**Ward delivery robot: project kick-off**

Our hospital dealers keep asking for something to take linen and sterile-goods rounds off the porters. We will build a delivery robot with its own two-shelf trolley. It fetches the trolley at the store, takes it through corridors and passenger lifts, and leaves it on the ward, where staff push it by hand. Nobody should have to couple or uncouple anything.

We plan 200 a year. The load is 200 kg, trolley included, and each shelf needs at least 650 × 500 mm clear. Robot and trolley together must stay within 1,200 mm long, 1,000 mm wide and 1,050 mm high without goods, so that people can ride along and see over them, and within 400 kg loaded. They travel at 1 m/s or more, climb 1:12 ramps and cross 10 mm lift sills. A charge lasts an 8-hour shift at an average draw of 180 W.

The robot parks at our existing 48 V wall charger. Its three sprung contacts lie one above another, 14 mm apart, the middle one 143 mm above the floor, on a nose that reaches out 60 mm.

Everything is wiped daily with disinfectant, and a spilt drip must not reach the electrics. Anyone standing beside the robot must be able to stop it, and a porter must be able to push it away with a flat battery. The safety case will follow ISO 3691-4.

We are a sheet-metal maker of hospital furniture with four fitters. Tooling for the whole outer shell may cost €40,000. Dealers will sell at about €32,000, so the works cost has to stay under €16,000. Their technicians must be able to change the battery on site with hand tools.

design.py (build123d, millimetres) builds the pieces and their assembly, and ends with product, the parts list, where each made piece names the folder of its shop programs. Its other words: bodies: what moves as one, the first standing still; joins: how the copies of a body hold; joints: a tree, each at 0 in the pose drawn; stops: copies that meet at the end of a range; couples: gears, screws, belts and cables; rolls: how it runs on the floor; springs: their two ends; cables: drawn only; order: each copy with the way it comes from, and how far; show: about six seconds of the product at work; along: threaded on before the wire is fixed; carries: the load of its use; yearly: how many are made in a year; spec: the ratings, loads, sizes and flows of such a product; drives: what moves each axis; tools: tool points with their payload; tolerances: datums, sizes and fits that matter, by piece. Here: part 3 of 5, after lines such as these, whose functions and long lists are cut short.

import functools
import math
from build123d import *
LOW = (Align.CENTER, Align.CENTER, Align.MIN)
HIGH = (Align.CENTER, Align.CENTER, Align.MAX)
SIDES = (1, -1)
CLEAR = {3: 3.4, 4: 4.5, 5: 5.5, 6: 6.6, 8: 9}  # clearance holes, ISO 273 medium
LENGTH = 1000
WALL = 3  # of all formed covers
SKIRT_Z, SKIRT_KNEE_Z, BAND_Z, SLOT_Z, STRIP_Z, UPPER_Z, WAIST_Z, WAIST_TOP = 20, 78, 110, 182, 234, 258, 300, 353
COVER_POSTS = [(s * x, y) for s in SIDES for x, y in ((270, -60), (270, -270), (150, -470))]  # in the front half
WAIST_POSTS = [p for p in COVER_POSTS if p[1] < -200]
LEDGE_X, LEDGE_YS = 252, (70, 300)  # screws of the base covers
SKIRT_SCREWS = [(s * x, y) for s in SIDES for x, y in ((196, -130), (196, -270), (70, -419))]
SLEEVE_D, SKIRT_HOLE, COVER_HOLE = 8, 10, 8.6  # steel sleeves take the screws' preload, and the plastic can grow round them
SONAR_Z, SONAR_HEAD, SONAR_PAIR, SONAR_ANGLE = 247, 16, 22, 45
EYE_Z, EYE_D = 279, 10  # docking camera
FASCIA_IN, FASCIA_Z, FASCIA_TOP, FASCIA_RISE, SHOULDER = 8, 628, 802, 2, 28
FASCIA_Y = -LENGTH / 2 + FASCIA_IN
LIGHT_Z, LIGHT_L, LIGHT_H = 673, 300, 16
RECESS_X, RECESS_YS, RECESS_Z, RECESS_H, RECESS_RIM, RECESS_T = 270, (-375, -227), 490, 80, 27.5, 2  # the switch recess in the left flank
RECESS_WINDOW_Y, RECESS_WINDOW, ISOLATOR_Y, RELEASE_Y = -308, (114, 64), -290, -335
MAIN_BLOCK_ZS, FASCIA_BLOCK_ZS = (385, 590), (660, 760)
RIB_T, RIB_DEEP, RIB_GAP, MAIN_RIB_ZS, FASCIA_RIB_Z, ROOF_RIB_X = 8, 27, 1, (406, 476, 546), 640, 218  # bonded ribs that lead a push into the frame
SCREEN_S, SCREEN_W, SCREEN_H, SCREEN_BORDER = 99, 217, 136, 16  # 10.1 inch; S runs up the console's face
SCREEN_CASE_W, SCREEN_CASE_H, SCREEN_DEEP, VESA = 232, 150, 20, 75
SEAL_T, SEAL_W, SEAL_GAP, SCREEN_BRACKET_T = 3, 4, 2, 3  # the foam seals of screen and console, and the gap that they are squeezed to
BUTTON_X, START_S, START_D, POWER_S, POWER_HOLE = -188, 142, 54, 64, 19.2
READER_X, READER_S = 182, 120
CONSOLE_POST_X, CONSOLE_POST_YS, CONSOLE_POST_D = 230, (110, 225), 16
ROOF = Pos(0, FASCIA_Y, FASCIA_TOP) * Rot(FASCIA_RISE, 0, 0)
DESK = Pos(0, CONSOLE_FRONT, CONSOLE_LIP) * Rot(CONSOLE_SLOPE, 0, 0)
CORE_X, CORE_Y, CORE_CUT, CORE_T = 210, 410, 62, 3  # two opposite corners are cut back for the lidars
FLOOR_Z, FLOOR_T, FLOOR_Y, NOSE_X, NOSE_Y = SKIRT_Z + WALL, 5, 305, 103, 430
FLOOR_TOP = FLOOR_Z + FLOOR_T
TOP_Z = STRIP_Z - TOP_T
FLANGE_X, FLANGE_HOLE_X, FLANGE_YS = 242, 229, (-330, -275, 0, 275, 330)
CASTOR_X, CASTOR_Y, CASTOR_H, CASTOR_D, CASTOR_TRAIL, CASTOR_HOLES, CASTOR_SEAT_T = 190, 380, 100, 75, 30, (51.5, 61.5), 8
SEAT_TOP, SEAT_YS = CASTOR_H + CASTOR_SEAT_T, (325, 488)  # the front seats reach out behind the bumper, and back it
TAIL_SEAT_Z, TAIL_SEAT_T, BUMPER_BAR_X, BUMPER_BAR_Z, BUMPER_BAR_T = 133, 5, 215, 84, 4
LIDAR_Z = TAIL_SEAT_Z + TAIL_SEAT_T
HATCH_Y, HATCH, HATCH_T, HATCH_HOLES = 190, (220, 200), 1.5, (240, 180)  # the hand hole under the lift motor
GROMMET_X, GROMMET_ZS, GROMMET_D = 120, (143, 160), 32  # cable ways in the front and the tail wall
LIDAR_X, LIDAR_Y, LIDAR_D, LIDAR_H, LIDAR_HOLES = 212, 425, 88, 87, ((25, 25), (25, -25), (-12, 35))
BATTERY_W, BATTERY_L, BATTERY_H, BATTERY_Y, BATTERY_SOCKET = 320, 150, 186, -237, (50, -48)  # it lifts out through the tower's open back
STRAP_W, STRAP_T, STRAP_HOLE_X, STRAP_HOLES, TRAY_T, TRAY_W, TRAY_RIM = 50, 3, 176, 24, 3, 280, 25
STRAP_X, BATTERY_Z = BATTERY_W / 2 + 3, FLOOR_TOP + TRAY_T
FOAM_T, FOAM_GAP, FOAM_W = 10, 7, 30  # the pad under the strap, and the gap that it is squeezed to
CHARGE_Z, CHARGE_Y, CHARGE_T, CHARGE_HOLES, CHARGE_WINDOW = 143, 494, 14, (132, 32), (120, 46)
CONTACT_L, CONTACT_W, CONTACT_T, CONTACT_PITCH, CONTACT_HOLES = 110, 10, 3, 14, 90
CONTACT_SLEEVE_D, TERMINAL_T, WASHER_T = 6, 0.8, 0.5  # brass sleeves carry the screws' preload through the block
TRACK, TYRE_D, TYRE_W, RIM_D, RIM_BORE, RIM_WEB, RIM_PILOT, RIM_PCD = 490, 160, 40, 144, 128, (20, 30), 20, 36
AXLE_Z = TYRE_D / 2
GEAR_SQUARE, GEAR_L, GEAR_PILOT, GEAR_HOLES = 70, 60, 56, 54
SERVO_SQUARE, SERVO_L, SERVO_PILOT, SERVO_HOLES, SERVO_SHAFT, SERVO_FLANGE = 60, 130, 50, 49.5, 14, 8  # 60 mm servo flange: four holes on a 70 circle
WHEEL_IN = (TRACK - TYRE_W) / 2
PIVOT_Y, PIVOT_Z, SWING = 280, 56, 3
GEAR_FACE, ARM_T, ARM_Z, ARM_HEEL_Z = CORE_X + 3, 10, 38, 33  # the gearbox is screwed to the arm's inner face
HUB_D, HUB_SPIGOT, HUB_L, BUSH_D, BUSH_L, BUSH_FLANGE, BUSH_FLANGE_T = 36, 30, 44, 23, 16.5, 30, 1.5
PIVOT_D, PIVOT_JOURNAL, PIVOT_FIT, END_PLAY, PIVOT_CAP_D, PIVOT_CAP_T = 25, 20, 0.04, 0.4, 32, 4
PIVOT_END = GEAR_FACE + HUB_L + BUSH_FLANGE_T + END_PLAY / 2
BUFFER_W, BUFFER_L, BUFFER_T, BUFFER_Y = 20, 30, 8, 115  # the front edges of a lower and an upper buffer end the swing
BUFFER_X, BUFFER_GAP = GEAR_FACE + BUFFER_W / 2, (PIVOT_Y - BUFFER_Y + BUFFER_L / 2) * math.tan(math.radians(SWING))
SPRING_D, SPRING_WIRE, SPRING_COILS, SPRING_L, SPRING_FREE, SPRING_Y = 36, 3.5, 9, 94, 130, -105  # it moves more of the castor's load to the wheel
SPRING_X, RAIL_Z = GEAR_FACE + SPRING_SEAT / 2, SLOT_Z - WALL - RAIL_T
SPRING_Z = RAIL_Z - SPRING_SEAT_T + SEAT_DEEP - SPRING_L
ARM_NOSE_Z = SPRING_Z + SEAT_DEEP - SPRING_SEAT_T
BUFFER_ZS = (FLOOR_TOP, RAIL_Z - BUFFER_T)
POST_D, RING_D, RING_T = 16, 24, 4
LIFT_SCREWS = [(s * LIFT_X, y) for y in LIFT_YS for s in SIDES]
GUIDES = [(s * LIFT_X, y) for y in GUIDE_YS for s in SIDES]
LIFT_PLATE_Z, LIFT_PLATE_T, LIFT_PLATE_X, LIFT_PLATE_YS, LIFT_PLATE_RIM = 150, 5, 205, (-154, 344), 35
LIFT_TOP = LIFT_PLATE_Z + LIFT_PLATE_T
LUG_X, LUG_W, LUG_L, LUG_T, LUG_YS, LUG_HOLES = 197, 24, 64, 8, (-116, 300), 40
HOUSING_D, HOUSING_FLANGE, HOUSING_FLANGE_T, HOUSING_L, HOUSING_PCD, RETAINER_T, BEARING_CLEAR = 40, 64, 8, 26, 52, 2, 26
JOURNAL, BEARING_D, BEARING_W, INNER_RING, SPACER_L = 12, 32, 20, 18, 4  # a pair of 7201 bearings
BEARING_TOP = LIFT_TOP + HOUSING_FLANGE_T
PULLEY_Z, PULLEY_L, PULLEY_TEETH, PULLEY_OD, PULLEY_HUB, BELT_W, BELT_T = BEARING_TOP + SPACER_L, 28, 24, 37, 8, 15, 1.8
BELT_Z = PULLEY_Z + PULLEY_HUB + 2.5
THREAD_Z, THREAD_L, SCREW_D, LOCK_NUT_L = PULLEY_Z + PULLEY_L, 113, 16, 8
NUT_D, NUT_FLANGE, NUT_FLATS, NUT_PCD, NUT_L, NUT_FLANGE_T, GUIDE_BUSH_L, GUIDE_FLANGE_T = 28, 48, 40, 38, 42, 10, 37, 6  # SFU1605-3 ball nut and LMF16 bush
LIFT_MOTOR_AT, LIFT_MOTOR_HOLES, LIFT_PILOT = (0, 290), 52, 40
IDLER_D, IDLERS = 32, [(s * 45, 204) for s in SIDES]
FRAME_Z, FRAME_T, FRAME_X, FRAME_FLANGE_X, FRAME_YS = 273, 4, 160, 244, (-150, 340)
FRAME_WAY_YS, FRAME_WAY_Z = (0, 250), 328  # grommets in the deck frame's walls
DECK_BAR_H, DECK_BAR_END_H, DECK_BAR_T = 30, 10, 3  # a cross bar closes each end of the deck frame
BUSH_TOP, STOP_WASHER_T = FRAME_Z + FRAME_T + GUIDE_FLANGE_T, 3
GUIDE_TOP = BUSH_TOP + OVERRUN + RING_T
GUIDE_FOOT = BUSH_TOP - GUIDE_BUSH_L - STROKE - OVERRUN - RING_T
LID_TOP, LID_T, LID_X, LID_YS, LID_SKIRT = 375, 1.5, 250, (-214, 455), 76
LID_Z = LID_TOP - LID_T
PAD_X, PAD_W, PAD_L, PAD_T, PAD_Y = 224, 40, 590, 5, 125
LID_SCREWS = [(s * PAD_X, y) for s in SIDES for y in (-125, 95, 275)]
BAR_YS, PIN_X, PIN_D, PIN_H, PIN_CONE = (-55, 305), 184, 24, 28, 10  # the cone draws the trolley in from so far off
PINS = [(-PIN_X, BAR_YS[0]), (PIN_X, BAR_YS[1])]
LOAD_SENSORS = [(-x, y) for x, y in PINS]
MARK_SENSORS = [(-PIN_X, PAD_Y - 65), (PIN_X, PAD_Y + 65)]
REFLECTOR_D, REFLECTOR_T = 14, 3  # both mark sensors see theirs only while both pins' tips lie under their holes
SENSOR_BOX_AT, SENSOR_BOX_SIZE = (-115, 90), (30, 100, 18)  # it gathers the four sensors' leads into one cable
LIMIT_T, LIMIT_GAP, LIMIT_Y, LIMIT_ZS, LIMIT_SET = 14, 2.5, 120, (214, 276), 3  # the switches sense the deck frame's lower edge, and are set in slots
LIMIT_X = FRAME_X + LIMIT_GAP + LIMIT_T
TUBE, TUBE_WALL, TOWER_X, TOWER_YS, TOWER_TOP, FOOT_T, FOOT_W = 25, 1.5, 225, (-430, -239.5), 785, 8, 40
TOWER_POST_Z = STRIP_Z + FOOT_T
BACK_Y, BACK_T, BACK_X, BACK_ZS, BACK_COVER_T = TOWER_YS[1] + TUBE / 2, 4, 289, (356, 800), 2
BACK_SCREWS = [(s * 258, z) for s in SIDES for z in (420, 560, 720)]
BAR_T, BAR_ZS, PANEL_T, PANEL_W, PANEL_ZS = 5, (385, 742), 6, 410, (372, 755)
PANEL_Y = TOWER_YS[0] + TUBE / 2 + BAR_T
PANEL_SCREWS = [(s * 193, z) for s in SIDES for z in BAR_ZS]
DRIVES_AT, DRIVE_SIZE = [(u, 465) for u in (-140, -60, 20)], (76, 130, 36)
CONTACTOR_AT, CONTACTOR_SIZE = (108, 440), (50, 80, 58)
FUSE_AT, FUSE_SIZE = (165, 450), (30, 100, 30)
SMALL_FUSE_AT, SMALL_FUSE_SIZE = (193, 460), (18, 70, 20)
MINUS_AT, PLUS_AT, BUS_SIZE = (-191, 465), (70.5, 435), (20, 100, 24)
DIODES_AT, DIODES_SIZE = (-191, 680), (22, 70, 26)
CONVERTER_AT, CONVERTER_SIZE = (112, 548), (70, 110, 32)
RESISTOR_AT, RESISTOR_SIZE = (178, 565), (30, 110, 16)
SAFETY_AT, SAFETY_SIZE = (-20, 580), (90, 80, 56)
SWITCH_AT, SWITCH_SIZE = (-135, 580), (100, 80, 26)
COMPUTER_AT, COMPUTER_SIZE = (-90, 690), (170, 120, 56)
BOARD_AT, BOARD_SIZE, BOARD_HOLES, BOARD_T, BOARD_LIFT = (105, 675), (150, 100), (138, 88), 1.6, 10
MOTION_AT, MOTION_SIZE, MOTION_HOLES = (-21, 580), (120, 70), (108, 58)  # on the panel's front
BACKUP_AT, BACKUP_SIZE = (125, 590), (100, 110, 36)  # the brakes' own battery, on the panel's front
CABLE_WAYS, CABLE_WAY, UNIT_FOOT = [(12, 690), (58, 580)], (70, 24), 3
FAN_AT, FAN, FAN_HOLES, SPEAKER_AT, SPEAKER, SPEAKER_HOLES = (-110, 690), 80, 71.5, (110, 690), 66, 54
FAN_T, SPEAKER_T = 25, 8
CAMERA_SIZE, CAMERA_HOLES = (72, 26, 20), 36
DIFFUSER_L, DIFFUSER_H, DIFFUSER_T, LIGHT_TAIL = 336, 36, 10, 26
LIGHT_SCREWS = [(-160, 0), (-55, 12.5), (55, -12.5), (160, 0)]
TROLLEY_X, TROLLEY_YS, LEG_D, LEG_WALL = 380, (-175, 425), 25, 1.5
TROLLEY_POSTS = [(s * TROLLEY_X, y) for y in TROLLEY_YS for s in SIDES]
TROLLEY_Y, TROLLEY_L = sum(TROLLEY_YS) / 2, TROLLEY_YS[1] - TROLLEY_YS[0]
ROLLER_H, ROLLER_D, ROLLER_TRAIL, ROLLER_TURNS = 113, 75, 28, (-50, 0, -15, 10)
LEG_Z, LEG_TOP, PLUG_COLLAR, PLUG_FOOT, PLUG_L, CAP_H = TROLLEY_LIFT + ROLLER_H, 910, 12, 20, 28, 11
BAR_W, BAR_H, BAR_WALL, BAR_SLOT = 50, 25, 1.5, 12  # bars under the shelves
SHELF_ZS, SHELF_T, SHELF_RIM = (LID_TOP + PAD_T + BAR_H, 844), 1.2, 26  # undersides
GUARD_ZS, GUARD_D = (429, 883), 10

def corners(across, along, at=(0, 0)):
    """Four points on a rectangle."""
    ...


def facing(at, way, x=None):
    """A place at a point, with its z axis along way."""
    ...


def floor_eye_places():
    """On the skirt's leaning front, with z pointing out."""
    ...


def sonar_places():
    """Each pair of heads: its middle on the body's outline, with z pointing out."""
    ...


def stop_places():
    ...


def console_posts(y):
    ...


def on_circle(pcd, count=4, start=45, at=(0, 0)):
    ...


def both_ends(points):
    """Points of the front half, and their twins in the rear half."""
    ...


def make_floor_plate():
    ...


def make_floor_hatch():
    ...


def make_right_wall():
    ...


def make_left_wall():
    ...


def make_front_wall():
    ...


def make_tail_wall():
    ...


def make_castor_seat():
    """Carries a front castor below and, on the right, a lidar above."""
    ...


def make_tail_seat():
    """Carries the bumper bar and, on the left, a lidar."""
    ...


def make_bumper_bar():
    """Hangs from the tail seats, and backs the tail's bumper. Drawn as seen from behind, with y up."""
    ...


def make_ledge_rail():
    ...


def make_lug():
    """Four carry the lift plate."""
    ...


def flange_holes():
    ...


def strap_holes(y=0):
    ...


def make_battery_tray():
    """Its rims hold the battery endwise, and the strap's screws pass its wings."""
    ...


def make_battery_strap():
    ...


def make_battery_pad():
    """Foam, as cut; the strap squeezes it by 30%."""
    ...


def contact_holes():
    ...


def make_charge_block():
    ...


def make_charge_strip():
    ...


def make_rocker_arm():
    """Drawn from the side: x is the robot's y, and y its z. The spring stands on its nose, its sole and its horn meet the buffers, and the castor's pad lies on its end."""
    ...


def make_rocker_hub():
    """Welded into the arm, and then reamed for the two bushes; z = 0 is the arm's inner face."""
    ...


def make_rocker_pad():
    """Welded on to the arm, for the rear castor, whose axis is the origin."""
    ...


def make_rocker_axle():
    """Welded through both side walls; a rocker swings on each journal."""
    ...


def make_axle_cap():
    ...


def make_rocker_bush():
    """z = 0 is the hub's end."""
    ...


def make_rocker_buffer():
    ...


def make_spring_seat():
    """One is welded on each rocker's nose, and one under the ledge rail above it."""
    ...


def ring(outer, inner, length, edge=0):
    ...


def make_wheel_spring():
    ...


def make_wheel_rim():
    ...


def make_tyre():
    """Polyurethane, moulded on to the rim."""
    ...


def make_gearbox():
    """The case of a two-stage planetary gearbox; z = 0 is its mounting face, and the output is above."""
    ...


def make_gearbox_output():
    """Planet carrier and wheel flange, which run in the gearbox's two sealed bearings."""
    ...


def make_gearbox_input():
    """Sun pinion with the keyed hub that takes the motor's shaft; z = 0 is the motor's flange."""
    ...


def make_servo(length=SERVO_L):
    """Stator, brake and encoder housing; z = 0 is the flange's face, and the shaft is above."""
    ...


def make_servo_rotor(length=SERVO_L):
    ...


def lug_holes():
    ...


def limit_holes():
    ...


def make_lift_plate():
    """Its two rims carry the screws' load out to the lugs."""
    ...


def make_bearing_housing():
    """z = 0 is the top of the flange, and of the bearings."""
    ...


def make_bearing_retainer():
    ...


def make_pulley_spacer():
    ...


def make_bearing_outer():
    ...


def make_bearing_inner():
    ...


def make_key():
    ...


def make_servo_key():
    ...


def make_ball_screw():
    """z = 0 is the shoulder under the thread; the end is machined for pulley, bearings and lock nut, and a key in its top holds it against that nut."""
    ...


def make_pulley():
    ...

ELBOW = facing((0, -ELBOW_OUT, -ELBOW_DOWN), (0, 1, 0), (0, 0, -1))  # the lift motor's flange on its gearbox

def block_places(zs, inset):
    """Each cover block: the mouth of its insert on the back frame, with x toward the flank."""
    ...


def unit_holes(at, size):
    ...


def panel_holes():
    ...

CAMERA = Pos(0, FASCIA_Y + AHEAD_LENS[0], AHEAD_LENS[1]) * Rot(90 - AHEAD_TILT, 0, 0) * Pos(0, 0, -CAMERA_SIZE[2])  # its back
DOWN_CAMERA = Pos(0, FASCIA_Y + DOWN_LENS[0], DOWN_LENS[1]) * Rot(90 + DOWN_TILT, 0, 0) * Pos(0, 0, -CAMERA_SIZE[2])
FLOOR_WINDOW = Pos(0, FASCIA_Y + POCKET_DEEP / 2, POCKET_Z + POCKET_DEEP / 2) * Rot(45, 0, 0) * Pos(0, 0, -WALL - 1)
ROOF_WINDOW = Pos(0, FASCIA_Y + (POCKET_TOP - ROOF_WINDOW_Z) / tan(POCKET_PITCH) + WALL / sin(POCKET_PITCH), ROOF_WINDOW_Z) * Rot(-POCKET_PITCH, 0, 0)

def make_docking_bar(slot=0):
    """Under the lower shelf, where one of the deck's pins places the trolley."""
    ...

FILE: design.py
def make_slotted_bar():
    """The other pin only keeps the trolley from turning, so the weldment's pitch may stray."""
    return make_docking_bar(BAR_SLOT)


def make_reflector():
    """Under the lower shelf, over a mark sensor."""
    with BuildPart() as reflector:
        Cylinder(REFLECTOR_D / 2, REFLECTOR_T, align=LOW)
    return reflector.part


def make_roller_head():
    """A trolley castor's cap and M12 stem; z = 0 lies under the post."""
    with BuildPart() as head:
        Cylinder(12 / 2, 25, align=LOW)
        Cone(44 / 2, 30 / 2, 7, align=HIGH)
        Cylinder(12 / 2, 21, align=HIGH)
        with Locations((0, 0, -19.2)):
            Cylinder(18 / 2, 2, align=HIGH)
    return head.part


def make_roller_fork():
    axle = (ROLLER_TRAIL, ROLLER_D / 2 - ROLLER_H)
    with BuildPart() as fork:
        with BuildSketch(Plane.YZ) as side:
            with BuildLine():
                Polyline((-21, -34), (-21, -7.1), (22, -7.1), (22, -14), (58, -17), (58, -25), (34, -29))
                ThreePointArc((34, -29), (29, -42), (axle[0] + 14, axle[1] + 16))
                ThreePointArc((axle[0] + 14, axle[1] + 16), (axle[0] + 12, axle[1] - 17), (axle[0] - 18, axle[1] - 11))
                Line((axle[0] - 18, axle[1] - 11), (-21, -34))
            make_face()
        extrude(amount=21, both=True)
        with BuildSketch():  # round in front
            with Locations((0, 29)):
                SlotOverall(100, 42.2, rotation=90)
        extrude(amount=-ROLLER_H, mode=Mode.INTERSECT)
        with Locations((0, 0, -33)):
            Box(29, 200, 100, align=HIGH, mode=Mode.SUBTRACT)
        Hole(12.1 / 2, 20)
        with Locations((0, 0, -19.1)):
            Cylinder(20 / 2, 20, align=HIGH, mode=Mode.SUBTRACT)
        with Locations(facing((0, *axle), (1, 0, 0))):
            Hole(8 / 2)
    return fork.part


def make_roller_axle():
    with BuildPart() as axle:
        Cylinder(8 / 2, 42)
        with Locations(Pos(0, 0, 21), Pos(0, 0, -21) * Rot(180, 0, 0)):
            Cone(18 / 2, 14 / 2, 2, align=LOW)
    return axle.part


def make_roller_pedal():
    with BuildPart() as pedal:
        with BuildSketch(Plane.YZ):
            Polygon((23, -14.08), (58, -17), (70, -19), (70, -14), (58, -11), (23, -7.2), align=None)
        extrude(amount=18, both=True)
        fillet(pedal.edges().filter_by(Axis.Z).group_by(Axis.Y)[-1], 8)
    return pedal.part


def castor_wheel(d):
    with BuildPart() as wheel:
        Cylinder(d / 2, 25)
        fillet(wheel.edges().filter_by(GeomType.CIRCLE), 6)
        with Locations((0, 0, 12.5), (0, 0, -12.5)):
            Cylinder(0.36 * d, 4, mode=Mode.SUBTRACT)
        Cylinder(9, 28.6)
        Hole(8.1 / 2)
    return wheel.part


def pack(width, length, height, tuck):
    """A wrapped bundle; tuck is how far its flanks draw in underneath."""
    with BuildPart() as bundle:
        for share, inset in ((0, tuck + 12), (0.15, tuck), (0.5, tuck / 3), (0.8, 0), (0.94, 14), (1, 45)):
            with BuildSketch(Plane.XY.offset(share * height)):
                RectangleRounded(width - 2 * inset, length - 2 * inset, 35)
        loft()
    return bundle.part


# ---------------------------------------------------------------- bought units

def make_castor_plate():
    with BuildPart() as plate:
        with BuildSketch():
            RectangleRounded(67, 77, 6)
            with Locations(corners(*CASTOR_HOLES)):
                Circle(8.6 / 2, mode=Mode.SUBTRACT)
        extrude(amount=-2.5)
        Cylinder(50 / 2, 7, align=HIGH)  # upper ball race
        Cylinder(10 / 2, 16, align=HIGH)
        with Locations((0, 0, -14.2)):
            Cylinder(15 / 2, 2, align=HIGH)
    return plate.part


def make_castor_fork():
    axle = (CASTOR_TRAIL, CASTOR_D / 2 - CASTOR_H)
    with BuildPart() as fork:
        with BuildSketch(Plane.YZ):
            Polygon((-25, -11.5), (-25, -20), (axle[0] - 9, axle[1] - 10), (axle[0] + 10, axle[1] - 10), (axle[0] + 10, axle[1] + 8), (25, -11.5), align=None)
        extrude(amount=17, both=True)
        with Locations((0, 0, -14.1)):
            Box(29, 200, 100, align=HIGH, mode=Mode.SUBTRACT)
        with Locations((0, 0, -7.1)):  # lower ball race
            Cylinder(48 / 2, 4.5, align=HIGH)
        Hole(10.1 / 2, 20)
        with Locations(facing((0, *axle), (1, 0, 0))):
            Cylinder(8 / 2, 36)
    return fork.part


def make_lidar():
    with BuildPart() as lidar:
        Cylinder(LIDAR_D / 2, SLOT_Z - LIDAR_Z + 4, align=LOW)
        Cylinder(LIDAR_D / 2 - 12, LIDAR_H, align=LOW)
        with Locations((0, 0, LIDAR_H)):
            Cylinder(LIDAR_D / 2, 6, align=HIGH)
        with Locations([(x, -y) for x, y in LIDAR_HOLES]):
            Hole(6 / 2, 13)
    return lidar.part


def lidar_window(mode):
    """The smoked window, or the red lamp in its front."""
    with BuildPart() as window:
        add(ring(LIDAR_D - 2, LIDAR_D - 24, LIDAR_H - 10 - (SLOT_Z - LIDAR_Z)))
        with Locations((0, -LIDAR_D / 2)):
            Box(26, 14, LIDAR_H, mode=mode)
    return window.part


def make_battery():
    with BuildPart() as battery:
        Box(BATTERY_W, BATTERY_L, BATTERY_H, align=LOW)
        fillet(battery.edges().filter_by(Axis.Z), 8)
        fillet(battery.edges().group_by(Axis.Z)[0], 4)
        with Locations([(s * BATTERY_SOCKET[0], BATTERY_SOCKET[1], BATTERY_H) for s in SIDES]):  # load and charge sockets
            Box(36, 30, 14, align=LOW)
        with Locations((0, BATTERY_SOCKET[1], BATTERY_H)):  # M12 socket of its CAN port
            Cylinder(8, 14, align=LOW)
        with Locations([(s * 50, 18, BATTERY_H) for s in SIDES]):  # two sunk handles
            Box(60, 90, 30, align=HIGH, mode=Mode.SUBTRACT)
            Box(14, 90, 8, align=HIGH)
    return battery.part


def make_sonar():
    """z = 0 is the body's outline; the heads end just inside it."""
    with BuildPart() as sonar:
        with Locations((0, 0, -8)):
            Box(SONAR_PAIR + SONAR_HEAD + 4, SONAR_HEAD + 2, 9, align=HIGH)
            with Locations([(s * SONAR_PAIR / 2, 0) for s in SIDES]):
                Cylinder(SONAR_HEAD / 2, 7.8, align=LOW)
        with Locations([(s * SONAR_PAIR / 2, 0) for s in SIDES]):
            Hole(SONAR_HEAD / 2 - 2, 4)
    return sonar.part


def make_eye():
    with BuildPart() as eye:
        Cylinder(EYE_D / 2, 6, align=HIGH)
        with Locations((0, 0, -5)):
            Box(30, 22, 12, align=HIGH)
    return eye.part


def plain_box(width, height, depth, radius=2):
    with BuildPart() as box:
        with BuildSketch():
            RectangleRounded(width, height, radius)
        extrude(amount=depth)
    return box.part


def make_depth_camera():
    with BuildPart() as camera:
        add(plain_box(*CAMERA_SIZE, 8))
        with Locations([(s * CAMERA_HOLES / 2, 0) for s in SIDES]):
            Hole(4 / 2, 8)
    return camera.part


def make_screen():
    with BuildPart() as screen:
        add(plain_box(SCREEN_W + 2 * SCREEN_BORDER, SCREEN_H + 2 * SCREEN_BORDER, 3, 6))
        with Locations((0, 0, -SCREEN_DEEP)):
            add(plain_box(SCREEN_CASE_W, SCREEN_CASE_H, SCREEN_DEEP, 5))
            with Locations(corners(VESA, VESA)):
                Hole(4 / 2, 8)
        with Locations((0, 0, 2)):
            Box(SCREEN_W + 2, SCREEN_H + 2, 1, align=LOW, mode=Mode.SUBTRACT)
    return screen.part


def panel_body(d, deep, collar, high, plunger=0):
    """A threaded barrel behind a panel with its collar in front; z = 0 is the panel's face."""
    with BuildPart() as body:
        Cylinder(d / 2, deep, align=HIGH)
        Cylinder(collar / 2, high, align=LOW)
        chamfer(body.edges().sort_by(Axis.Z)[-1], min(high / 3, 1.5))
        if plunger:  # the head's stem runs in this bore, its foot in the chamber below
            Hole(10.1 / 2, high)
            with Locations((0, 0, -2)):
                Cylinder(14.2 / 2, plunger + 2, align=HIGH, mode=Mode.SUBTRACT)
    return body.part


def button_head(d, z0, z1, edge):
    with BuildPart() as head:
        with Locations((0, 0, z0)):
            Cylinder(d / 2, z1 - z0, align=LOW)
        fillet(head.edges().sort_by(Axis.Z)[-1], edge)
        with Locations((0, 0, -2)):
            Cylinder(10 / 2, z0 + 2, align=LOW)
            Cylinder(14 / 2, 2, align=HIGH)
    return head.part


def rotary_switch(collar):
    with BuildPart() as switch:
        add(panel_body(22, 45, collar, 6))
        with Locations((0, 0, 6)):
            add(plain_box(10, collar - 6, 14, 4))
    return switch.part


def make_key_switch():
    """With its key taken out."""
    with BuildPart() as switch:
        add(panel_body(22, 45, 30, 6))
        Cylinder(16 / 2, 12, align=LOW)
        with Locations((0, 0, 12)):
            Box(2, 9, 10, align=HIGH, mode=Mode.SUBTRACT)
    return switch.part


def make_ring_terminal():
    """Its barrel points along x."""
    with BuildPart() as terminal:
        Cylinder(8 / 2, TERMINAL_T, align=LOW)
        Box(9, 4, TERMINAL_T, align=(Align.MIN, Align.CENTER, Align.MIN))
        with Locations(facing((7, 0, 2.4), (1, 0, 0))):
            Cylinder(4.6 / 2, 9, align=LOW)
        Hole(3.2 / 2)
    return terminal.part


def make_fan():
    with BuildPart() as fan:
        add(plain_box(FAN, FAN, FAN_T, 5))
        Hole(FAN / 2 - 2, FAN_T)
        Cylinder(16, FAN_T, align=LOW)
        with Locations((0, 0, 12)):
            with PolarLocations(27, 7):
                Box(24, 20, 1.5, rotation=(35, 0, 0))
        with Locations(corners(FAN_HOLES, FAN_HOLES)):
            Hole(CLEAR[4] / 2)
    return fan.part


def make_speaker():
    with BuildPart() as speaker:
        add(plain_box(SPEAKER, SPEAKER, SPEAKER_T, 5))
        Cone(SPEAKER / 2 - 3, 18, 20, align=LOW)
        Cylinder(18, 30, align=LOW)
        Cone(SPEAKER / 2 - 6, 8, 12, align=LOW, mode=Mode.SUBTRACT)
        with Locations(corners(SPEAKER_HOLES, SPEAKER_HOLES)):
            Hole(CLEAR[4] / 2)
    return speaker.part


# ---------------------------------------------------------------- standard parts

@functools.cache
def screw(kind, d, length):
    """ISO 7380 "button", ISO 4762 "cap" or ISO 10642 "sunk"."""
    head = {3: 5.7, 4: 7.6, 5: 9.5, 6: 10.5, 8: 14}[d] / 2
    key = {3: 2, 4: 2.5, 5: 3, 6: 4, 8: 5}[d]
    top = {"button": 0.55 * d, "cap": d, "sunk": 0}[kind]
    with BuildPart() as part:
        Cylinder(d / 2, length, align=HIGH)
        if kind == "button":
            with BuildSketch(Plane.XZ):
                with BuildLine():
                    Polyline((0.42 * d, top), (0, top), (0, 0), (head, 0), (head, 0.08 * d))
                    RadiusArc((head, 0.08 * d), (0.42 * d, top), -1.2 * d)
                make_face()
            revolve(axis=Axis.Z)
        elif kind == "cap":
            Cylinder(0.85 * d, top, align=LOW)
        else:
            Cone(d / 2, 1.12 * d, 0.62 * d, align=HIGH)
        with BuildSketch(Plane.XY.offset(top)):
            RegularPolygon(key / 2, 6, major_radius=False)
        extrude(amount=-0.35 * d, mode=Mode.SUBTRACT)
    return part.part


@functools.cache
def hexagon(flats, bore, height):
    with BuildPart() as nut:
        with BuildSketch():
            RegularPolygon(flats / 2, 6, major_radius=False)
            Circle(bore / 2, mode=Mode.SUBTRACT)
        extrude(amount=height)
    return nut.part


@functools.cache
def standoff(length, stud=8, d=4):
    """M4 or M6, male below and female above."""
    with BuildPart() as post:
        with BuildSketch():
            RegularPolygon({4: 7, 6: 10}[d] / 2, 6, major_radius=False)
        extrude(amount=length)
        Cylinder(d / 2, stud, align=HIGH)
        with Locations((0, 0, length)):
            Hole(d / 2, min(10, length - 2))
    return post.part


def make_clinch_nut():
    with BuildPart() as nut:
        Cylinder(11 / 2, 4, align=LOW)
        Cylinder(8.7 / 2, 0.9, align=HIGH)
        Hole(6 / 2)
    return nut.part


def make_insert():
    with BuildPart() as insert:
        Cylinder(5 / 2, 8, align=HIGH)
        Hole(4 / 2)
    return insert.part


def nylon_nut(d):
    """ISO 10511."""
    flats, height, overall = {3: (5.5, 2.4, 4), 4: (7, 3.2, 5), 8: (13, 6.8, 9.2)}[d]
    with BuildPart() as nut:
        add(hexagon(flats, d, height))
        add(ring(round(0.93 * flats, 1), d, overall))
    return nut.part


def grommet(t):
    """For sheet t thick."""
    with BuildPart() as part:
        Cylinder(GROMMET_D / 2, t + 3)
        with Locations((0, 0, t / 2 + 0.75), (0, 0, -t / 2 - 0.75)):
            Cylinder(GROMMET_D / 2 + 2, 1.5)
        Hole(GROMMET_D / 2 - 3)
    return part.part


def make_edge_trim():
    """A rubber channel round a cable way of the electronics panel."""
    length, width = CABLE_WAY
    with BuildPart() as trim:
        for more, z, thick in ((0, -PANEL_T / 2, PANEL_T), (4, PANEL_T / 2, 1.5), (4, -PANEL_T / 2 - 1.5, 1.5)):
            with BuildSketch(Plane.XY.offset(z)):
                SlotOverall(length + more, width + more, rotation=90)
                SlotOverall(length - 3, width - 3, rotation=90, mode=Mode.SUBTRACT)
            extrude(amount=thick)
    return trim.part


def tie_mount(bundle):
    """With its tie drawn shut round cables that run along x."""
    with BuildPart() as mount:
        add(plain_box(20, 20, 3))
        with Locations(facing((-2.4, 0, 4 + bundle / 2), (1, 0, 0))):
            add(ring(bundle + 2.6, bundle, 4.8))
    return mount.part


def flanged_sleeve():
    with BuildPart() as sleeve:
        Cylinder(18 / 2, 1.5, align=HIGH)
        Cylinder(SLEEVE_D / 2, WALL, align=LOW)
        Hole(CLEAR[5] / 2)
    return sleeve.part


def make_tube_plug():
    with BuildPart() as plug:  # its ribs, 0.5 over the bore, are drawn as they lie in the tube
        add(plain_box(TUBE, TUBE, 3, 2.5))
        with Locations((0, 0, -12)):
            add(plain_box(TUBE - 2 * TUBE_WALL + 0.08, TUBE - 2 * TUBE_WALL + 0.08, 12, 2))
    return plug.part


def make_set_screw():
    with BuildPart() as part:
        Cylinder(5 / 2, 6, align=HIGH)
        with BuildSketch():
            RegularPolygon(2.5 / 2, 6, major_radius=False)
        extrude(amount=-2, mode=Mode.SUBTRACT)
    return part.part


# ---------------------------------------------------------------- where every copy stands

HALVES = [Location(), Rot(0, 0, 180)]  # front and rear, or right and left
OVER = Rot(180, 0, 0)


def twice(places):
    return [half * place for half in HALVES for place in places]


def upright(points, z=0, on=Location()):
    return [on * Pos(x, y, z) for x, y in points]


def hanging(points, z=0, on=Location()):
    return [on * Pos(x, y, z) * OVER for x, y in points]


def on_axle(x):
    return facing((x, 0, AXLE_Z), (1, 0, 0), (0, 1, 0))


def on_pivot(x):
    """Right and left, with z pointing out."""
    return [facing((s * x, PIVOT_Y, PIVOT_Z), (s, 0, 0), (0, s, 0)) for s in SIDES]


def from_behind(y):
    """As seen from behind: y is up, and z points backwards."""
    return facing((0, y, 0), (0, 1, 0), (-1, 0, 0))


CASTORS = corners(2 * CASTOR_X, 2 * CASTOR_Y)
CASTOR_PLACES = upright(CASTORS, CASTOR_H)
ROLLER_PLACES = [Pos(x, y, LEG_Z) * Rot(0, 0, turn) for (x, y), turn in zip(TROLLEY_POSTS, ROLLER_TURNS)]
CASTOR_AXLE = facing((0, CASTOR_TRAIL, CASTOR_D / 2 - CASTOR_H), (1, 0, 0))
ROLLER_AXLE = facing((0, ROLLER_TRAIL, ROLLER_D / 2 - ROLLER_H), (1, 0, 0))
SPRING_PLACES = [(s * SPRING_X, SPRING_Y) for s in SIDES]
LIDAR = Pos(LIDAR_X, -LIDAR_Y, LIDAR_Z)
CHARGE = from_behind(CHARGE_Y) * Pos(0, CHARGE_Z)
CONTACT_STUDS = [CHARGE * Pos(x, y, -CHARGE_T - TERMINAL_T * (x < 0)) * OVER for x, y in contact_holes()]
PANEL, BACK = from_behind(PANEL_Y + PANEL_T), from_behind(BACK_Y + BACK_T + BACK_COVER_T)
LIGHT = facing((0, FASCIA_Y + WALL, LIGHT_Z), (0, -1, 0), (1, 0, 0))
FACE = ROOF * DESK
BLOCKS = block_places(MAIN_BLOCK_ZS, 0) + block_places(FASCIA_BLOCK_ZS, FASCIA_IN)
CONSOLE_FEET = [place for y in CONSOLE_POST_YS for place in console_posts(y)]
LIMITS = [facing((LIMIT_X, LIMIT_Y, z), (-1, 0, 0), (0, 1, 0)) for z in LIMIT_ZS]
PULLEYS = LIFT_SCREWS + [LIFT_MOTOR_AT]
TOWER_FEET = [(s * FLANGE_HOLE_X, y) for s in SIDES for y in FLANGE_YS[:2]]
LEDGE_SCREWS = both_ends([(s * LEDGE_X, -y) for s in SIDES for y in LEDGE_YS])
WHEEL_MOTORS = twice([on_axle(GEAR_FACE - GEAR_L)])
LIFT_MOTOR = Pos(*LIFT_MOTOR_AT, LIFT_PLATE_Z) * ELBOW
MOTION = from_behind(PANEL_Y) * Pos(MOTION_AT) * Rot(0, 180, 0)
BACKUP = from_behind(PANEL_Y) * Pos(BACKUP_AT) * Rot(0, 180, 0)
ISOLATOR, RELEASE = (facing((-RECESS_X, y, RECESS_Z), (-1, 0, 0), (0, -1, 0)) for y in (ISOLATOR_Y, RELEASE_Y))
BARS = [facing((0, y, z - BAR_H / 2), (-s, 0, 0), (0, -s, 0)) for z in SHELF_ZS for s, y in zip(SIDES, BAR_YS)]
DISPLAY = FACE * Pos(0, SCREEN_S, SEAL_GAP)
SENSOR_BOX = Pos(*SENSOR_BOX_AT, FRAME_Z + FRAME_T)
WHEEL_BUNDLE, DECK_BUNDLE = 16, 6  # the ties at the ends of the cables' moving loops
WHEEL_TIES = [Pos(s * 140, -120, FLOOR_TOP) * Rot(0, 0, 90 + s * 45) for s in SIDES]
DECK_TIES = [Pos(0, -100, LIFT_PLATE_Z) * Rot(0, 0, 90) * OVER, Pos(-85, FRAME_WAY_YS[0], FRAME_Z + FRAME_T) * Rot(0, 0, 180)]

PLACES = {
    "Floor plate": [Pos(0, 0, FLOOR_Z)],
    "Right wall": HALVES[:1],
    "Left wall": HALVES[1:],
    "Front wall": HALVES[:1],
    "Tail wall": HALVES[1:],
    "Castor seat": [Pos(0, 0, SEAT_TOP) * OVER, Pos(0, 0, CASTOR_H) * HALVES[1]],
    "Tail seat": [Pos(0, 0, TAIL_SEAT_Z), Pos(0, 0, LIDAR_Z) * Rot(0, 180, 0)],
    "Bumper bar": [from_behind(SEAT_YS[1] - BUMPER_BAR_T)],
    "Ledge rail": twice([Pos(LEDGE_X, 0, RAIL_Z)]),
    "Lug": [Pos(s * LUG_X, y, LIFT_PLATE_Z - LUG_T) * half for s, half in zip(SIDES, HALVES) for y in LUG_YS],
    "Clinch nut": hanging(flange_holes(), TOP_Z - CORE_T),
    "Grommet": [facing((s * GROMMET_X, k * (CORE_T / 2 - CORE_Y), z), (0, -k, 0)) for k, z in zip(SIDES, GROMMET_ZS) for s in SIDES],
    "Wheel cable tie": WHEEL_TIES,
    "Floor hatch": [Pos(0, HATCH_Y, FLOOR_Z - HATCH_T)],
    "Hatch screw, thread lock": hanging(corners(*HATCH_HOLES, (0, HATCH_Y)), FLOOR_Z - HATCH_T),
    "Castor plate": CASTOR_PLACES,
    "Castor fork": CASTOR_PLACES,
    "Castor wheel": [place * CASTOR_AXLE for place in CASTOR_PLACES],
    "Castor screw": hanging([p for at in CASTORS for p in corners(*CASTOR_HOLES, at)], CASTOR_H - 2.5),
    "Rocker axle": on_pivot(0)[:1],
    "Rocker arm": [Plane.YZ.offset(x).location for x in (GEAR_FACE, -GEAR_FACE - ARM_T)],
    "Rocker hub": on_pivot(GEAR_FACE),
    "Rocker pad": CASTOR_PLACES[::2],
    "Spring seat": upright(SPRING_PLACES, ARM_NOSE_Z) + hanging(SPRING_PLACES, RAIL_Z),
    "Rocker bush": [p for hub in on_pivot(GEAR_FACE) for p in (hub * OVER, hub * Pos(0, 0, HUB_L))],
    "Axle cap": on_pivot(PIVOT_END),
    "Axle screw, thread lock": on_pivot(PIVOT_END + PIVOT_CAP_T),
    "Rocker buffer": [Pos(s * BUFFER_X, BUFFER_Y, z) for z in BUFFER_ZS for s in SIDES],
    "Wheel spring": upright(SPRING_PLACES, SPRING_Z),
    "Wheel gearbox": twice([on_axle(GEAR_FACE)]),
    "Gearbox output": twice([on_axle(GEAR_FACE)]),
    "Gearbox input": WHEEL_MOTORS,
    "Wheel motor": WHEEL_MOTORS,

    "Wheel motor rotor": WHEEL_MOTORS,
    "Motor key": WHEEL_MOTORS,
    "Motor screw": [p for motor in WHEEL_MOTORS for p in hanging(corners(SERVO_HOLES, SERVO_HOLES), -SERVO_FLANGE, motor)],
    "Gearbox screw": twice(upright(corners(GEAR_HOLES, GEAR_HOLES), 0, on_axle(GEAR_FACE + ARM_T))),
    "Wheel rim": twice([on_axle(WHEEL_IN)]),
    "Tyre": twice([on_axle(WHEEL_IN)]),
    "Wheel screw": twice(upright(on_circle(RIM_PCD, 6, 0), RIM_WEB[1], on_axle(WHEEL_IN))),
    "Battery tray": [Pos(0, BATTERY_Y, FLOOR_TOP)],
    "Battery": [Pos(0, BATTERY_Y, BATTERY_Z)],
    "Battery pad": [Pos(0, BATTERY_Y, BATTERY_Z + BATTERY_H + FOAM_GAP - FOAM_T)],
    "Battery strap": [Pos(0, BATTERY_Y, BATTERY_Z)],
    "Strap screw": upright(strap_holes(BATTERY_Y), BATTERY_Z + STRAP_T),
    "Charge standoff": upright(corners(*CHARGE_HOLES), CORE_Y - CHARGE_Y, CHARGE),
    "Standoff nut": hanging(corners(*CHARGE_HOLES), CORE_Y - CORE_T - CHARGE_Y, CHARGE),
    "Charge block": [CHARGE],
    "Charge strip": upright([(0, k * CONTACT_PITCH) for k in (-1, 0, 1)], -CONTACT_T, CHARGE),
    "Contact screw": upright(contact_holes(), -0.05, CHARGE),
    "Contact sleeve": upright(contact_holes(), -CHARGE_T, CHARGE),
    "Ring terminal": hanging(contact_holes()[1::2], -CHARGE_T, CHARGE),
    "Contact washer": CONTACT_STUDS,
    "Contact nut": [place * Pos(0, 0, WASHER_T) for place in CONTACT_STUDS],
    "Charge block screw": upright(corners(*CHARGE_HOLES), -8, CHARGE),
    "Lift plate": [Pos(0, 0, LIFT_PLATE_Z)],
    "Bearing housing": upright(LIFT_SCREWS, BEARING_TOP),
    "Bearing outer ring": upright(LIFT_SCREWS, BEARING_TOP - BEARING_W),
    "Bearing inner ring": upright(LIFT_SCREWS, BEARING_TOP - BEARING_W),
    "Bearing retainer": upright(LIFT_SCREWS, BEARING_TOP),
    "Housing screw": upright([p for at in LIFT_SCREWS for p in on_circle(HOUSING_PCD, at=at)], BEARING_TOP + RETAINER_T),
    "Pulley spacer": upright(LIFT_SCREWS, BEARING_TOP),
    "Pulley": upright(PULLEYS, PULLEY_Z),
    "Key": upright(PULLEYS, PULLEY_Z),
    "Set screw": [facing((x, y - JOURNAL / 2 - 6, PULLEY_Z + PULLEY_HUB / 2), (0, -1, 0)) for x, y in PULLEYS],
    "Ball screw": upright(LIFT_SCREWS, THREAD_Z),
    "Ball nut": upright(LIFT_SCREWS, FRAME_Z),
    "Lock nut": hanging(LIFT_SCREWS, BEARING_TOP - BEARING_W),
    "Lift gearbox": upright([LIFT_MOTOR_AT], LIFT_PLATE_Z),
    "Lift gearbox output": upright([LIFT_MOTOR_AT], LIFT_PLATE_Z),
    "Lift gearbox input": [LIFT_MOTOR],
    "Lift motor": [LIFT_MOTOR],
    "Lift motor rotor": [LIFT_MOTOR],
    "Lift motor key": [LIFT_MOTOR],
    "Lift motor screw": hanging(corners(SERVO_HOLES, SERVO_HOLES), -SERVO_FLANGE, LIFT_MOTOR),
    "Lift gearbox screw": upright(corners(LIFT_MOTOR_HOLES, LIFT_MOTOR_HOLES, LIFT_MOTOR_AT), LIFT_TOP),
    "Idler stud": upright(IDLERS, LIFT_TOP),
    "Idler roller": upright(IDLERS, BELT_Z - 1.9),
    "Idler nut": hanging(IDLERS, LIFT_PLATE_Z),
    "Lift belt": [Pos(0, 0, BELT_Z)],
    "Guide post": upright(GUIDES, LIFT_TOP),
    "Stop sleeve": upright(GUIDES, LIFT_TOP),
    "Buffer ring": upright(GUIDES, GUIDE_FOOT) + upright(GUIDES, GUIDE_TOP - RING_T),
    "Stop washer": upright(GUIDES, GUIDE_TOP),
    "Guide screw": hanging(GUIDES, LIFT_PLATE_Z) + upright(GUIDES, GUIDE_TOP + STOP_WASHER_T),
    "Guide bush": hanging(GUIDES, FRAME_Z + FRAME_T),
    "Bush screw": upright([p for at in GUIDES for p in on_circle(NUT_PCD, at=at)], BUSH_TOP),
    "Ball nut screw": upright([p for at in LIFT_SCREWS for p in on_circle(NUT_PCD, at=at)], FRAME_Z + FRAME_T),
    "Limit bracket": [Pos(LIMIT_X, LIMIT_Y, LIFT_TOP)],
    "Limit switch": LIMITS,
    "Limit switch screw": [p for place in LIMITS for p in hanging([(14, 0), (-14, 0)], -3, place)],
    "Limit bracket screw": upright(limit_holes(), LIFT_TOP + 3),
    "Lift plate screw": upright(lug_holes(), LIFT_TOP),
    "Deck frame": [Pos(0, 0, FRAME_Z)],
    "Deck bar": [from_behind(y) * Pos(0, LID_Z) for y in (FRAME_YS[0] - DECK_BAR_T, FRAME_YS[1])],
    "Deck grommet": [facing((s * (FRAME_X - FRAME_T / 2), y, FRAME_WAY_Z), (s, 0, 0)) for s in SIDES for y in FRAME_WAY_YS],
    "Deck cable tie": DECK_TIES,
    "Deck lid": [Pos(0, 0, LID_Z)],
    "Lid screw, thread lock": upright(LID_SCREWS, LID_TOP),
    "Grip pad": upright([(s * PAD_X, PAD_Y) for s in SIDES], LID_TOP),
    "Lid seal": upright(PINS + LOAD_SENSORS + MARK_SENSORS, LID_TOP),
    "Locating pin": upright(PINS, LID_Z),
    "Pin screw, thread lock": hanging(PINS, LID_Z - FRAME_T),
    "Load sensor": upright(LOAD_SENSORS, LID_Z),
    "Mark sensor": upright(MARK_SENSORS, LID_Z),
    "Sensor nut": hanging(LOAD_SENSORS + MARK_SENSORS, LID_Z - FRAME_T),
    "Sensor box": [SENSOR_BOX],
    "Sensor box screw": upright(unit_holes((0, 0), SENSOR_BOX_SIZE), UNIT_FOOT, SENSOR_BOX),
    "Nose cover": HALVES[:1],
    "Tail cover": HALVES[1:],
    "Ledge sleeve": hanging(LEDGE_SCREWS, SLOT_Z),
    "Ledge screw": upright(LEDGE_SCREWS, SLOT_Z + 1.5),
    "Lidar": twice([LIDAR]),
    "Lidar window": twice([LIDAR * Pos(0, 0, SLOT_Z - LIDAR_Z + 4)]),
    "Lidar lamp": twice([LIDAR * Pos(0, 0, SLOT_Z - LIDAR_Z + 4)]),
    "Lidar standoff": hanging([(x, -y) for x, y in LIDAR_HOLES], 0, LIDAR),
    "Lidar screw": [half * p for half, z in zip(HALVES, (CASTOR_H, TAIL_SEAT_Z)) for p in hanging([(x, -y) for x, y in LIDAR_HOLES], z - LIDAR_Z, LIDAR)],
    "Skirt": HALVES,
    "Bumper": HALVES[:1],
    "Tail bumper": HALVES[1:],
    "Floor sensor": twice(floor_eye_places()),
    "Skirt sleeve": upright(both_ends(SKIRT_SCREWS), SKIRT_Z),
    "Skirt screw": hanging(both_ends(SKIRT_SCREWS), SKIRT_Z - 1.5),
    "Top plate": [Pos(0, 0, TOP_Z)],
    "Top plate screw": upright([p for p in flange_holes() if p not in TOWER_FEET], STRIP_Z),
    "Bay rim": [Pos(0, 0, STRIP_Z)],
    "Sonar strip": HALVES,
    "Sonar": twice(sonar_places()),
    "Cover sleeve": upright(both_ends(COVER_POSTS), STRIP_Z) + upright(both_ends(COVER_POSTS), WAIST_Z - WALL) + upright(WAIST_POSTS, WAIST_TOP - WALL),
    "Cover standoff": upright(both_ends(COVER_POSTS), STRIP_Z + WALL),
    "Jam nut": hanging(both_ends(COVER_POSTS), TOP_Z),
    "Upper cover": HALVES,
    "Docking camera": twice([facing((0, 1 - LENGTH / 2, EYE_Z), (0, -1, 0), (1, 0, 0))]),
    "Waist standoff": upright(WAIST_POSTS, WAIST_Z),
    "Cover screw": upright([p for p in both_ends(COVER_POSTS) if p not in WAIST_POSTS], WAIST_Z),
    "Waist": [Location()],
    "Waist screw": upright(WAIST_POSTS, WAIST_TOP),
    "Tower foot": [Pos(TOWER_X, 0, STRIP_Z), Pos(-TOWER_X, 0, TOWER_POST_Z) * Rot(0, 180, 0)],
    "Tower post": upright([(s * TOWER_X, y) for s in SIDES for y in TOWER_YS], (TOWER_POST_Z + TOWER_TOP - TUBE) / 2),
    "Tower rail": [Pos(s * TOWER_X, sum(TOWER_YS) / 2, TOWER_TOP - TUBE / 2) * Rot(90, 0, 0) for s in SIDES],
    "Tower beam": [Pos(0, y, TOWER_TOP - TUBE / 2) * Rot(0, 90, 0) for y in TOWER_YS],
    "Panel bar": upright([(0, z) for z in BAR_ZS], 0, from_behind(PANEL_Y - BAR_T)),
    "Back frame": [from_behind(BACK_Y)],
    "Switch recess": [facing((-RECESS_X, sum(RECESS_YS) / 2, RECESS_Z), (1, 0, 0), (0, 1, 0))],
    "Camera bracket": [Location()],
    "Camera seat": [Location()],
    "Tube plug": [facing((s * TOWER_X, TOWER_YS[0] - TUBE / 2, TOWER_TOP - TUBE / 2), (0, -1, 0), (1, 0, 0)) for s in SIDES],
    "Tower screw": upright(TOWER_FEET, TOWER_POST_Z),
    "Depth camera": [CAMERA, DOWN_CAMERA],
    "Camera screw": [p for camera in (CAMERA, DOWN_CAMERA) for p in hanging([(s * CAMERA_HOLES / 2, 0) for s in SIDES], -2, camera)],
    "Camera window": [FLOOR_WINDOW, ROOF_WINDOW * Pos(0, 0, 1) * OVER],
    "Electronics panel": [from_behind(PANEL_Y)],
    "Edge trim": upright(CABLE_WAYS, -PANEL_T / 2, PANEL),
    "Servo drive": upright(DRIVES_AT, 0, PANEL),
    "Contactor": upright([CONTACTOR_AT], 0, PANEL),
    "Main fuse": upright([FUSE_AT], 0, PANEL),
    "Converter fuse": upright([SMALL_FUSE_AT], 0, PANEL),
    "Minus bar": upright([MINUS_AT], 0, PANEL),
    "Plus bar": upright([PLUS_AT], 0, PANEL),
    "Diode module": upright([DIODES_AT], 0, PANEL),
    "Converter": upright([CONVERTER_AT], 0, PANEL),
    "Braking resistor": upright([RESISTOR_AT], 0, PANEL),
    "Safety controller": upright([SAFETY_AT], 0, PANEL),
    "Ethernet switch": upright([SWITCH_AT], 0, PANEL),
    "Computer": upright([COMPUTER_AT], 0, PANEL),
    "Brake battery": [BACKUP],
    "Unit screw, nylon patch": upright(panel_holes(), UNIT_FOOT, PANEL) + upright(unit_holes((0, 0), BACKUP_SIZE), UNIT_FOOT, BACKUP),
    "Board standoff": upright(corners(*BOARD_HOLES, BOARD_AT), 0, PANEL) + upright(corners(*MOTION_HOLES), 0, MOTION),
    "Distribution board": upright([BOARD_AT], BOARD_LIFT, PANEL),
    "Motion board": [MOTION * Pos(0, 0, BOARD_LIFT)],
    "Board screw": upright(corners(*BOARD_HOLES, BOARD_AT), BOARD_LIFT + BOARD_T, PANEL) + upright(corners(*MOTION_HOLES), BOARD_LIFT + BOARD_T, MOTION),
    "Panel screw": upright(PANEL_SCREWS, 0, PANEL),
    "Main cover": [Location()],
    "Fascia": [Location()],
    "Main rib": [Pos(0, 0, z) for z in MAIN_RIB_ZS],
    "Fascia rib": [Pos(0, 0, FASCIA_RIB_Z)],
    "Roof rib": [Plane.YZ.offset(s * ROOF_RIB_X - RIB_T / 2).location for s in SIDES],
    "Button doubler": [place * Pos(0, 0, -2 * WALL) for place in stop_places()],
    "Cover block": BLOCKS,
    "Insert": BLOCKS + [place * OVER for place in CONSOLE_FEET],
    "Block screw": [place * Pos(0, 0, BACK_T - 0.02) for place in BLOCKS],
    "Light diffuser": [LIGHT],
    "Light board": [LIGHT * Pos(0, 0, -DIFFUSER_T - BOARD_T)],
    "Light screw": hanging(LIGHT_SCREWS, -DIFFUSER_T - BOARD_T, LIGHT),
    "Aerial": [LIGHT * Pos(s * 150, 65) * OVER for s in SIDES],
    "Stop button": stop_places(),
    "Stop button head": stop_places(),
    "Button nut": [place * Pos(0, 0, -2 * WALL) * OVER for place in stop_places()] + hanging([(BUTTON_X, START_S)], -WALL, FACE) + [place * Pos(0, 0, -RECESS_T) * OVER for place in (ISOLATOR, RELEASE)],
    "Console": [ROOF],
    "Console seal": [ROOF],
    "Console stub": CONSOLE_FEET[:2],
    "Console post": CONSOLE_FEET[2:],
    "Console screw": [place * Pos(0, 0, -WALL) * OVER for place in CONSOLE_FEET],
    "Screen seal": [FACE * Pos(0, SCREEN_S)],
    "Screen bezel": [FACE * Pos(0, SCREEN_S)],
    "Touch screen": [DISPLAY],
    "Screen glass": [DISPLAY * Pos(0, 0, 2)],
    "Screen bracket": [FACE * Pos(0, SCREEN_S)],
    "Screen screw": hanging(corners(VESA, VESA), -SCREEN_DEEP - SCREEN_BRACKET_T, DISPLAY),
    "Start button": [FACE * Pos(BUTTON_X, START_S)],
    "Start button dome": [FACE * Pos(BUTTON_X, START_S)],
    "Power button": [FACE * Pos(BUTTON_X, POWER_S)],
    "Power button nut": hanging([(BUTTON_X, POWER_S)], -WALL, FACE),
    "Card reader": hanging([(READER_X, READER_S)], -WALL, FACE),
    "Back cover": [BACK * Pos(0, 0, -BACK_COVER_T)],
    "Fan": hanging([FAN_AT], -BACK_COVER_T, BACK),
    "Speaker": hanging([SPEAKER_AT], -BACK_COVER_T, BACK),
    "Isolator": [ISOLATOR],
    "Brake release switch": [RELEASE],
    "Fan screw": upright(corners(FAN_HOLES, FAN_HOLES, FAN_AT), 0, BACK),
    "Speaker screw": upright(corners(SPEAKER_HOLES, SPEAKER_HOLES, SPEAKER_AT), 0, BACK),
    "Fitting nut": hanging(corners(FAN_HOLES, FAN_HOLES, FAN_AT), -BACK_COVER_T - FAN_T, BACK) + hanging(corners(SPEAKER_HOLES, SPEAKER_HOLES, SPEAKER_AT), -BACK_COVER_T - SPEAKER_T, BACK),
    "Back cover screw": upright(BACK_SCREWS, 0, BACK),
    "Trolley post": upright(TROLLEY_POSTS, LEG_Z + PLUG_COLLAR),
    "Castor plug": upright(TROLLEY_POSTS, LEG_Z),
    "Post cap": upright(TROLLEY_POSTS, LEG_TOP),
    "Lower shelf": [Pos(0, TROLLEY_Y, SHELF_ZS[0])],
    "Shelf": [Pos(0, TROLLEY_Y, SHELF_ZS[1])],
    "Docking bar": BARS[:1],
    "Slotted bar": BARS[1:2],
    "Shelf bar": BARS[2:],
    "Side rail": [Pos(s * TROLLEY_X, TROLLEY_Y, z - BAR_H / 2) * Rot(90, 0, 0) for z in SHELF_ZS for s in SIDES],
    "Reflector": hanging(MARK_SENSORS, SHELF_ZS[0]),
    "Long guard": [Pos(0, y, z) * Rot(0, 90, 0) for z in GUARD_ZS for y in TROLLEY_YS],
    "Short guard": [Pos(s * TROLLEY_X, TROLLEY_Y, z) * Rot(90, 0, 0) for z in GUARD_ZS for s in SIDES],
    "Trolley castor head": ROLLER_PLACES,
    "Trolley castor fork": ROLLER_PLACES,
    "Trolley castor axle": [place * ROLLER_AXLE for place in ROLLER_PLACES],
    "Trolley castor pedal": ROLLER_PLACES,
    "Trolley castor wheel": [place * ROLLER_AXLE for place in ROLLER_PLACES],
    "Linen pack": [Pos(-174, 40, SHELF_ZS[1] + SHELF_T)],
    "Instrument pack": [Pos(194, 0, SHELF_ZS[1] + SHELF_T)],
}


def copies(name, piece):
    return [place * piece for place in PLACES[name]]


if __name__ == "__main__":
    assembly = Compound(children=[
        *copies("Floor plate", make_floor_plate()),  # Floor plate
        *copies("Right wall", make_right_wall()),  # Right wall
        *copies("Left wall", make_left_wall()),  # Left wall
        *copies("Front wall", make_front_wall()),  # Front wall
        *copies("Tail wall", make_tail_wall()),  # Tail wall
        *copies("Castor seat", make_castor_seat()),  # Castor seat
        *copies("Tail seat", make_tail_seat()),  # Tail seat
        *copies("Bumper bar", make_bumper_bar()),  # Bumper bar
        *copies("Ledge rail", make_ledge_rail()),  # Ledge rail
        *copies("Lug", make_lug()),  # Lug
        *copies("Clinch nut", make_clinch_nut()),  # Clinch nut
        *copies("Grommet", grommet(CORE_T)),  # Grommet
        *copies("Wheel cable tie", tie_mount(WHEEL_BUNDLE)),  # Wheel cable tie
        *copies("Floor hatch", make_floor_hatch()),  # Floor hatch
        *copies("Hatch screw, thread lock", screw("button", 4, 8)),  # Hatch screw, thread lock
        *copies("Castor plate", make_castor_plate()),  # Castor plate
        *copies("Castor fork", make_castor_fork()),  # Castor fork
        *copies("Castor wheel", castor_wheel(CASTOR_D)),  # Castor wheel
        *copies("Castor screw", screw("button", 8, 10)),  # Castor screw
        *copies("Rocker axle", make_rocker_axle()),  # Rocker axle
        *copies("Rocker arm", make_rocker_arm()),  # Rocker arm
        *copies("Rocker hub", make_rocker_hub()),  # Rocker hub
        *copies("Rocker pad", make_rocker_pad()),  # Rocker pad
        *copies("Spring seat", make_spring_seat()),  # Spring seat
        *copies("Rocker bush", make_rocker_bush()),  # Rocker bush
        *copies("Axle cap", make_axle_cap()),  # Axle cap
        *copies("Axle screw, thread lock", screw("button", 8, 20)),  # Axle screw, thread lock
        *copies("Rocker buffer", make_rocker_buffer()),  # Rocker buffer
        *copies("Wheel spring", make_wheel_spring()),  # Wheel spring
        *copies("Wheel gearbox", make_gearbox()),  # Wheel gearbox
        *copies("Gearbox output", make_gearbox_output()),  # Gearbox output
        *copies("Gearbox input", make_gearbox_input()),  # Gearbox input
        *copies("Wheel motor", make_servo()),  # Wheel motor
        *copies("Wheel motor rotor", make_servo_rotor()),  # Wheel motor rotor
        *copies("Motor key", make_servo_key()),  # Motor key
        *copies("Motor screw", screw("cap", 5, 20)),  # Motor screw
        *copies("Gearbox screw", screw("cap", 5, 20)),  # Gearbox screw
        *copies("Wheel rim", make_wheel_rim()),  # Wheel rim
        *copies("Tyre", make_tyre()),  # Tyre
        *copies("Wheel screw", screw("cap", 5, 20)),  # Wheel screw
        *copies("Battery tray", make_battery_tray()),  # Battery tray
        *copies("Battery", make_battery()),  # Battery
        *copies("Battery pad", make_battery_pad()),  # Battery pad
        *copies("Battery strap", make_battery_strap()),  # Battery strap
        *copies("Strap screw", screw("button", 5, 12)),  # Strap screw
        *copies("Charge standoff", standoff(CHARGE_Y - CHARGE_T - CORE_Y)),  # Charge standoff
        *copies("Standoff nut", hexagon(7, 4, 3.2)),  # Standoff nut
        *copies("Charge block", make_charge_block()),  # Charge block
        *copies("Charge strip", make_charge_strip()),  # Charge strip
        *copies("Contact screw", screw("sunk", 3, 20)),  # Contact screw
        *copies("Contact sleeve", ring(CONTACT_SLEEVE_D, 3.2, CHARGE_T - CONTACT_T)),  # Contact sleeve
        *copies("Ring terminal", make_ring_terminal()),  # Ring terminal
        *copies("Contact washer", ring(7, 3.2, WASHER_T)),  # Contact washer
        *copies("Contact nut", nylon_nut(3)),  # Contact nut
        *copies("Charge block screw", screw("button", 4, 12)),  # Charge block screw
        *copies("Lift plate", make_lift_plate()),  # Lift plate
        *copies("Bearing housing", make_bearing_housing()),  # Bearing housing
        *copies("Bearing outer ring", make_bearing_outer()),  # Bearing outer ring
        *copies("Bearing inner ring", make_bearing_inner()),  # Bearing inner ring
        *copies("Bearing retainer", make_bearing_retainer()),  # Bearing retainer
        *copies("Housing screw", screw("button", 5, 16)),  # Housing screw
        *copies("Pulley spacer", make_pulley_spacer()),  # Pulley spacer
        *copies("Pulley", make_pulley()),  # Pulley
        *copies("Key", make_key()),  # Key
        *copies("Set screw", make_set_screw()),  # Set screw
        *copies("Ball screw", make_ball_screw()),  # Ball screw
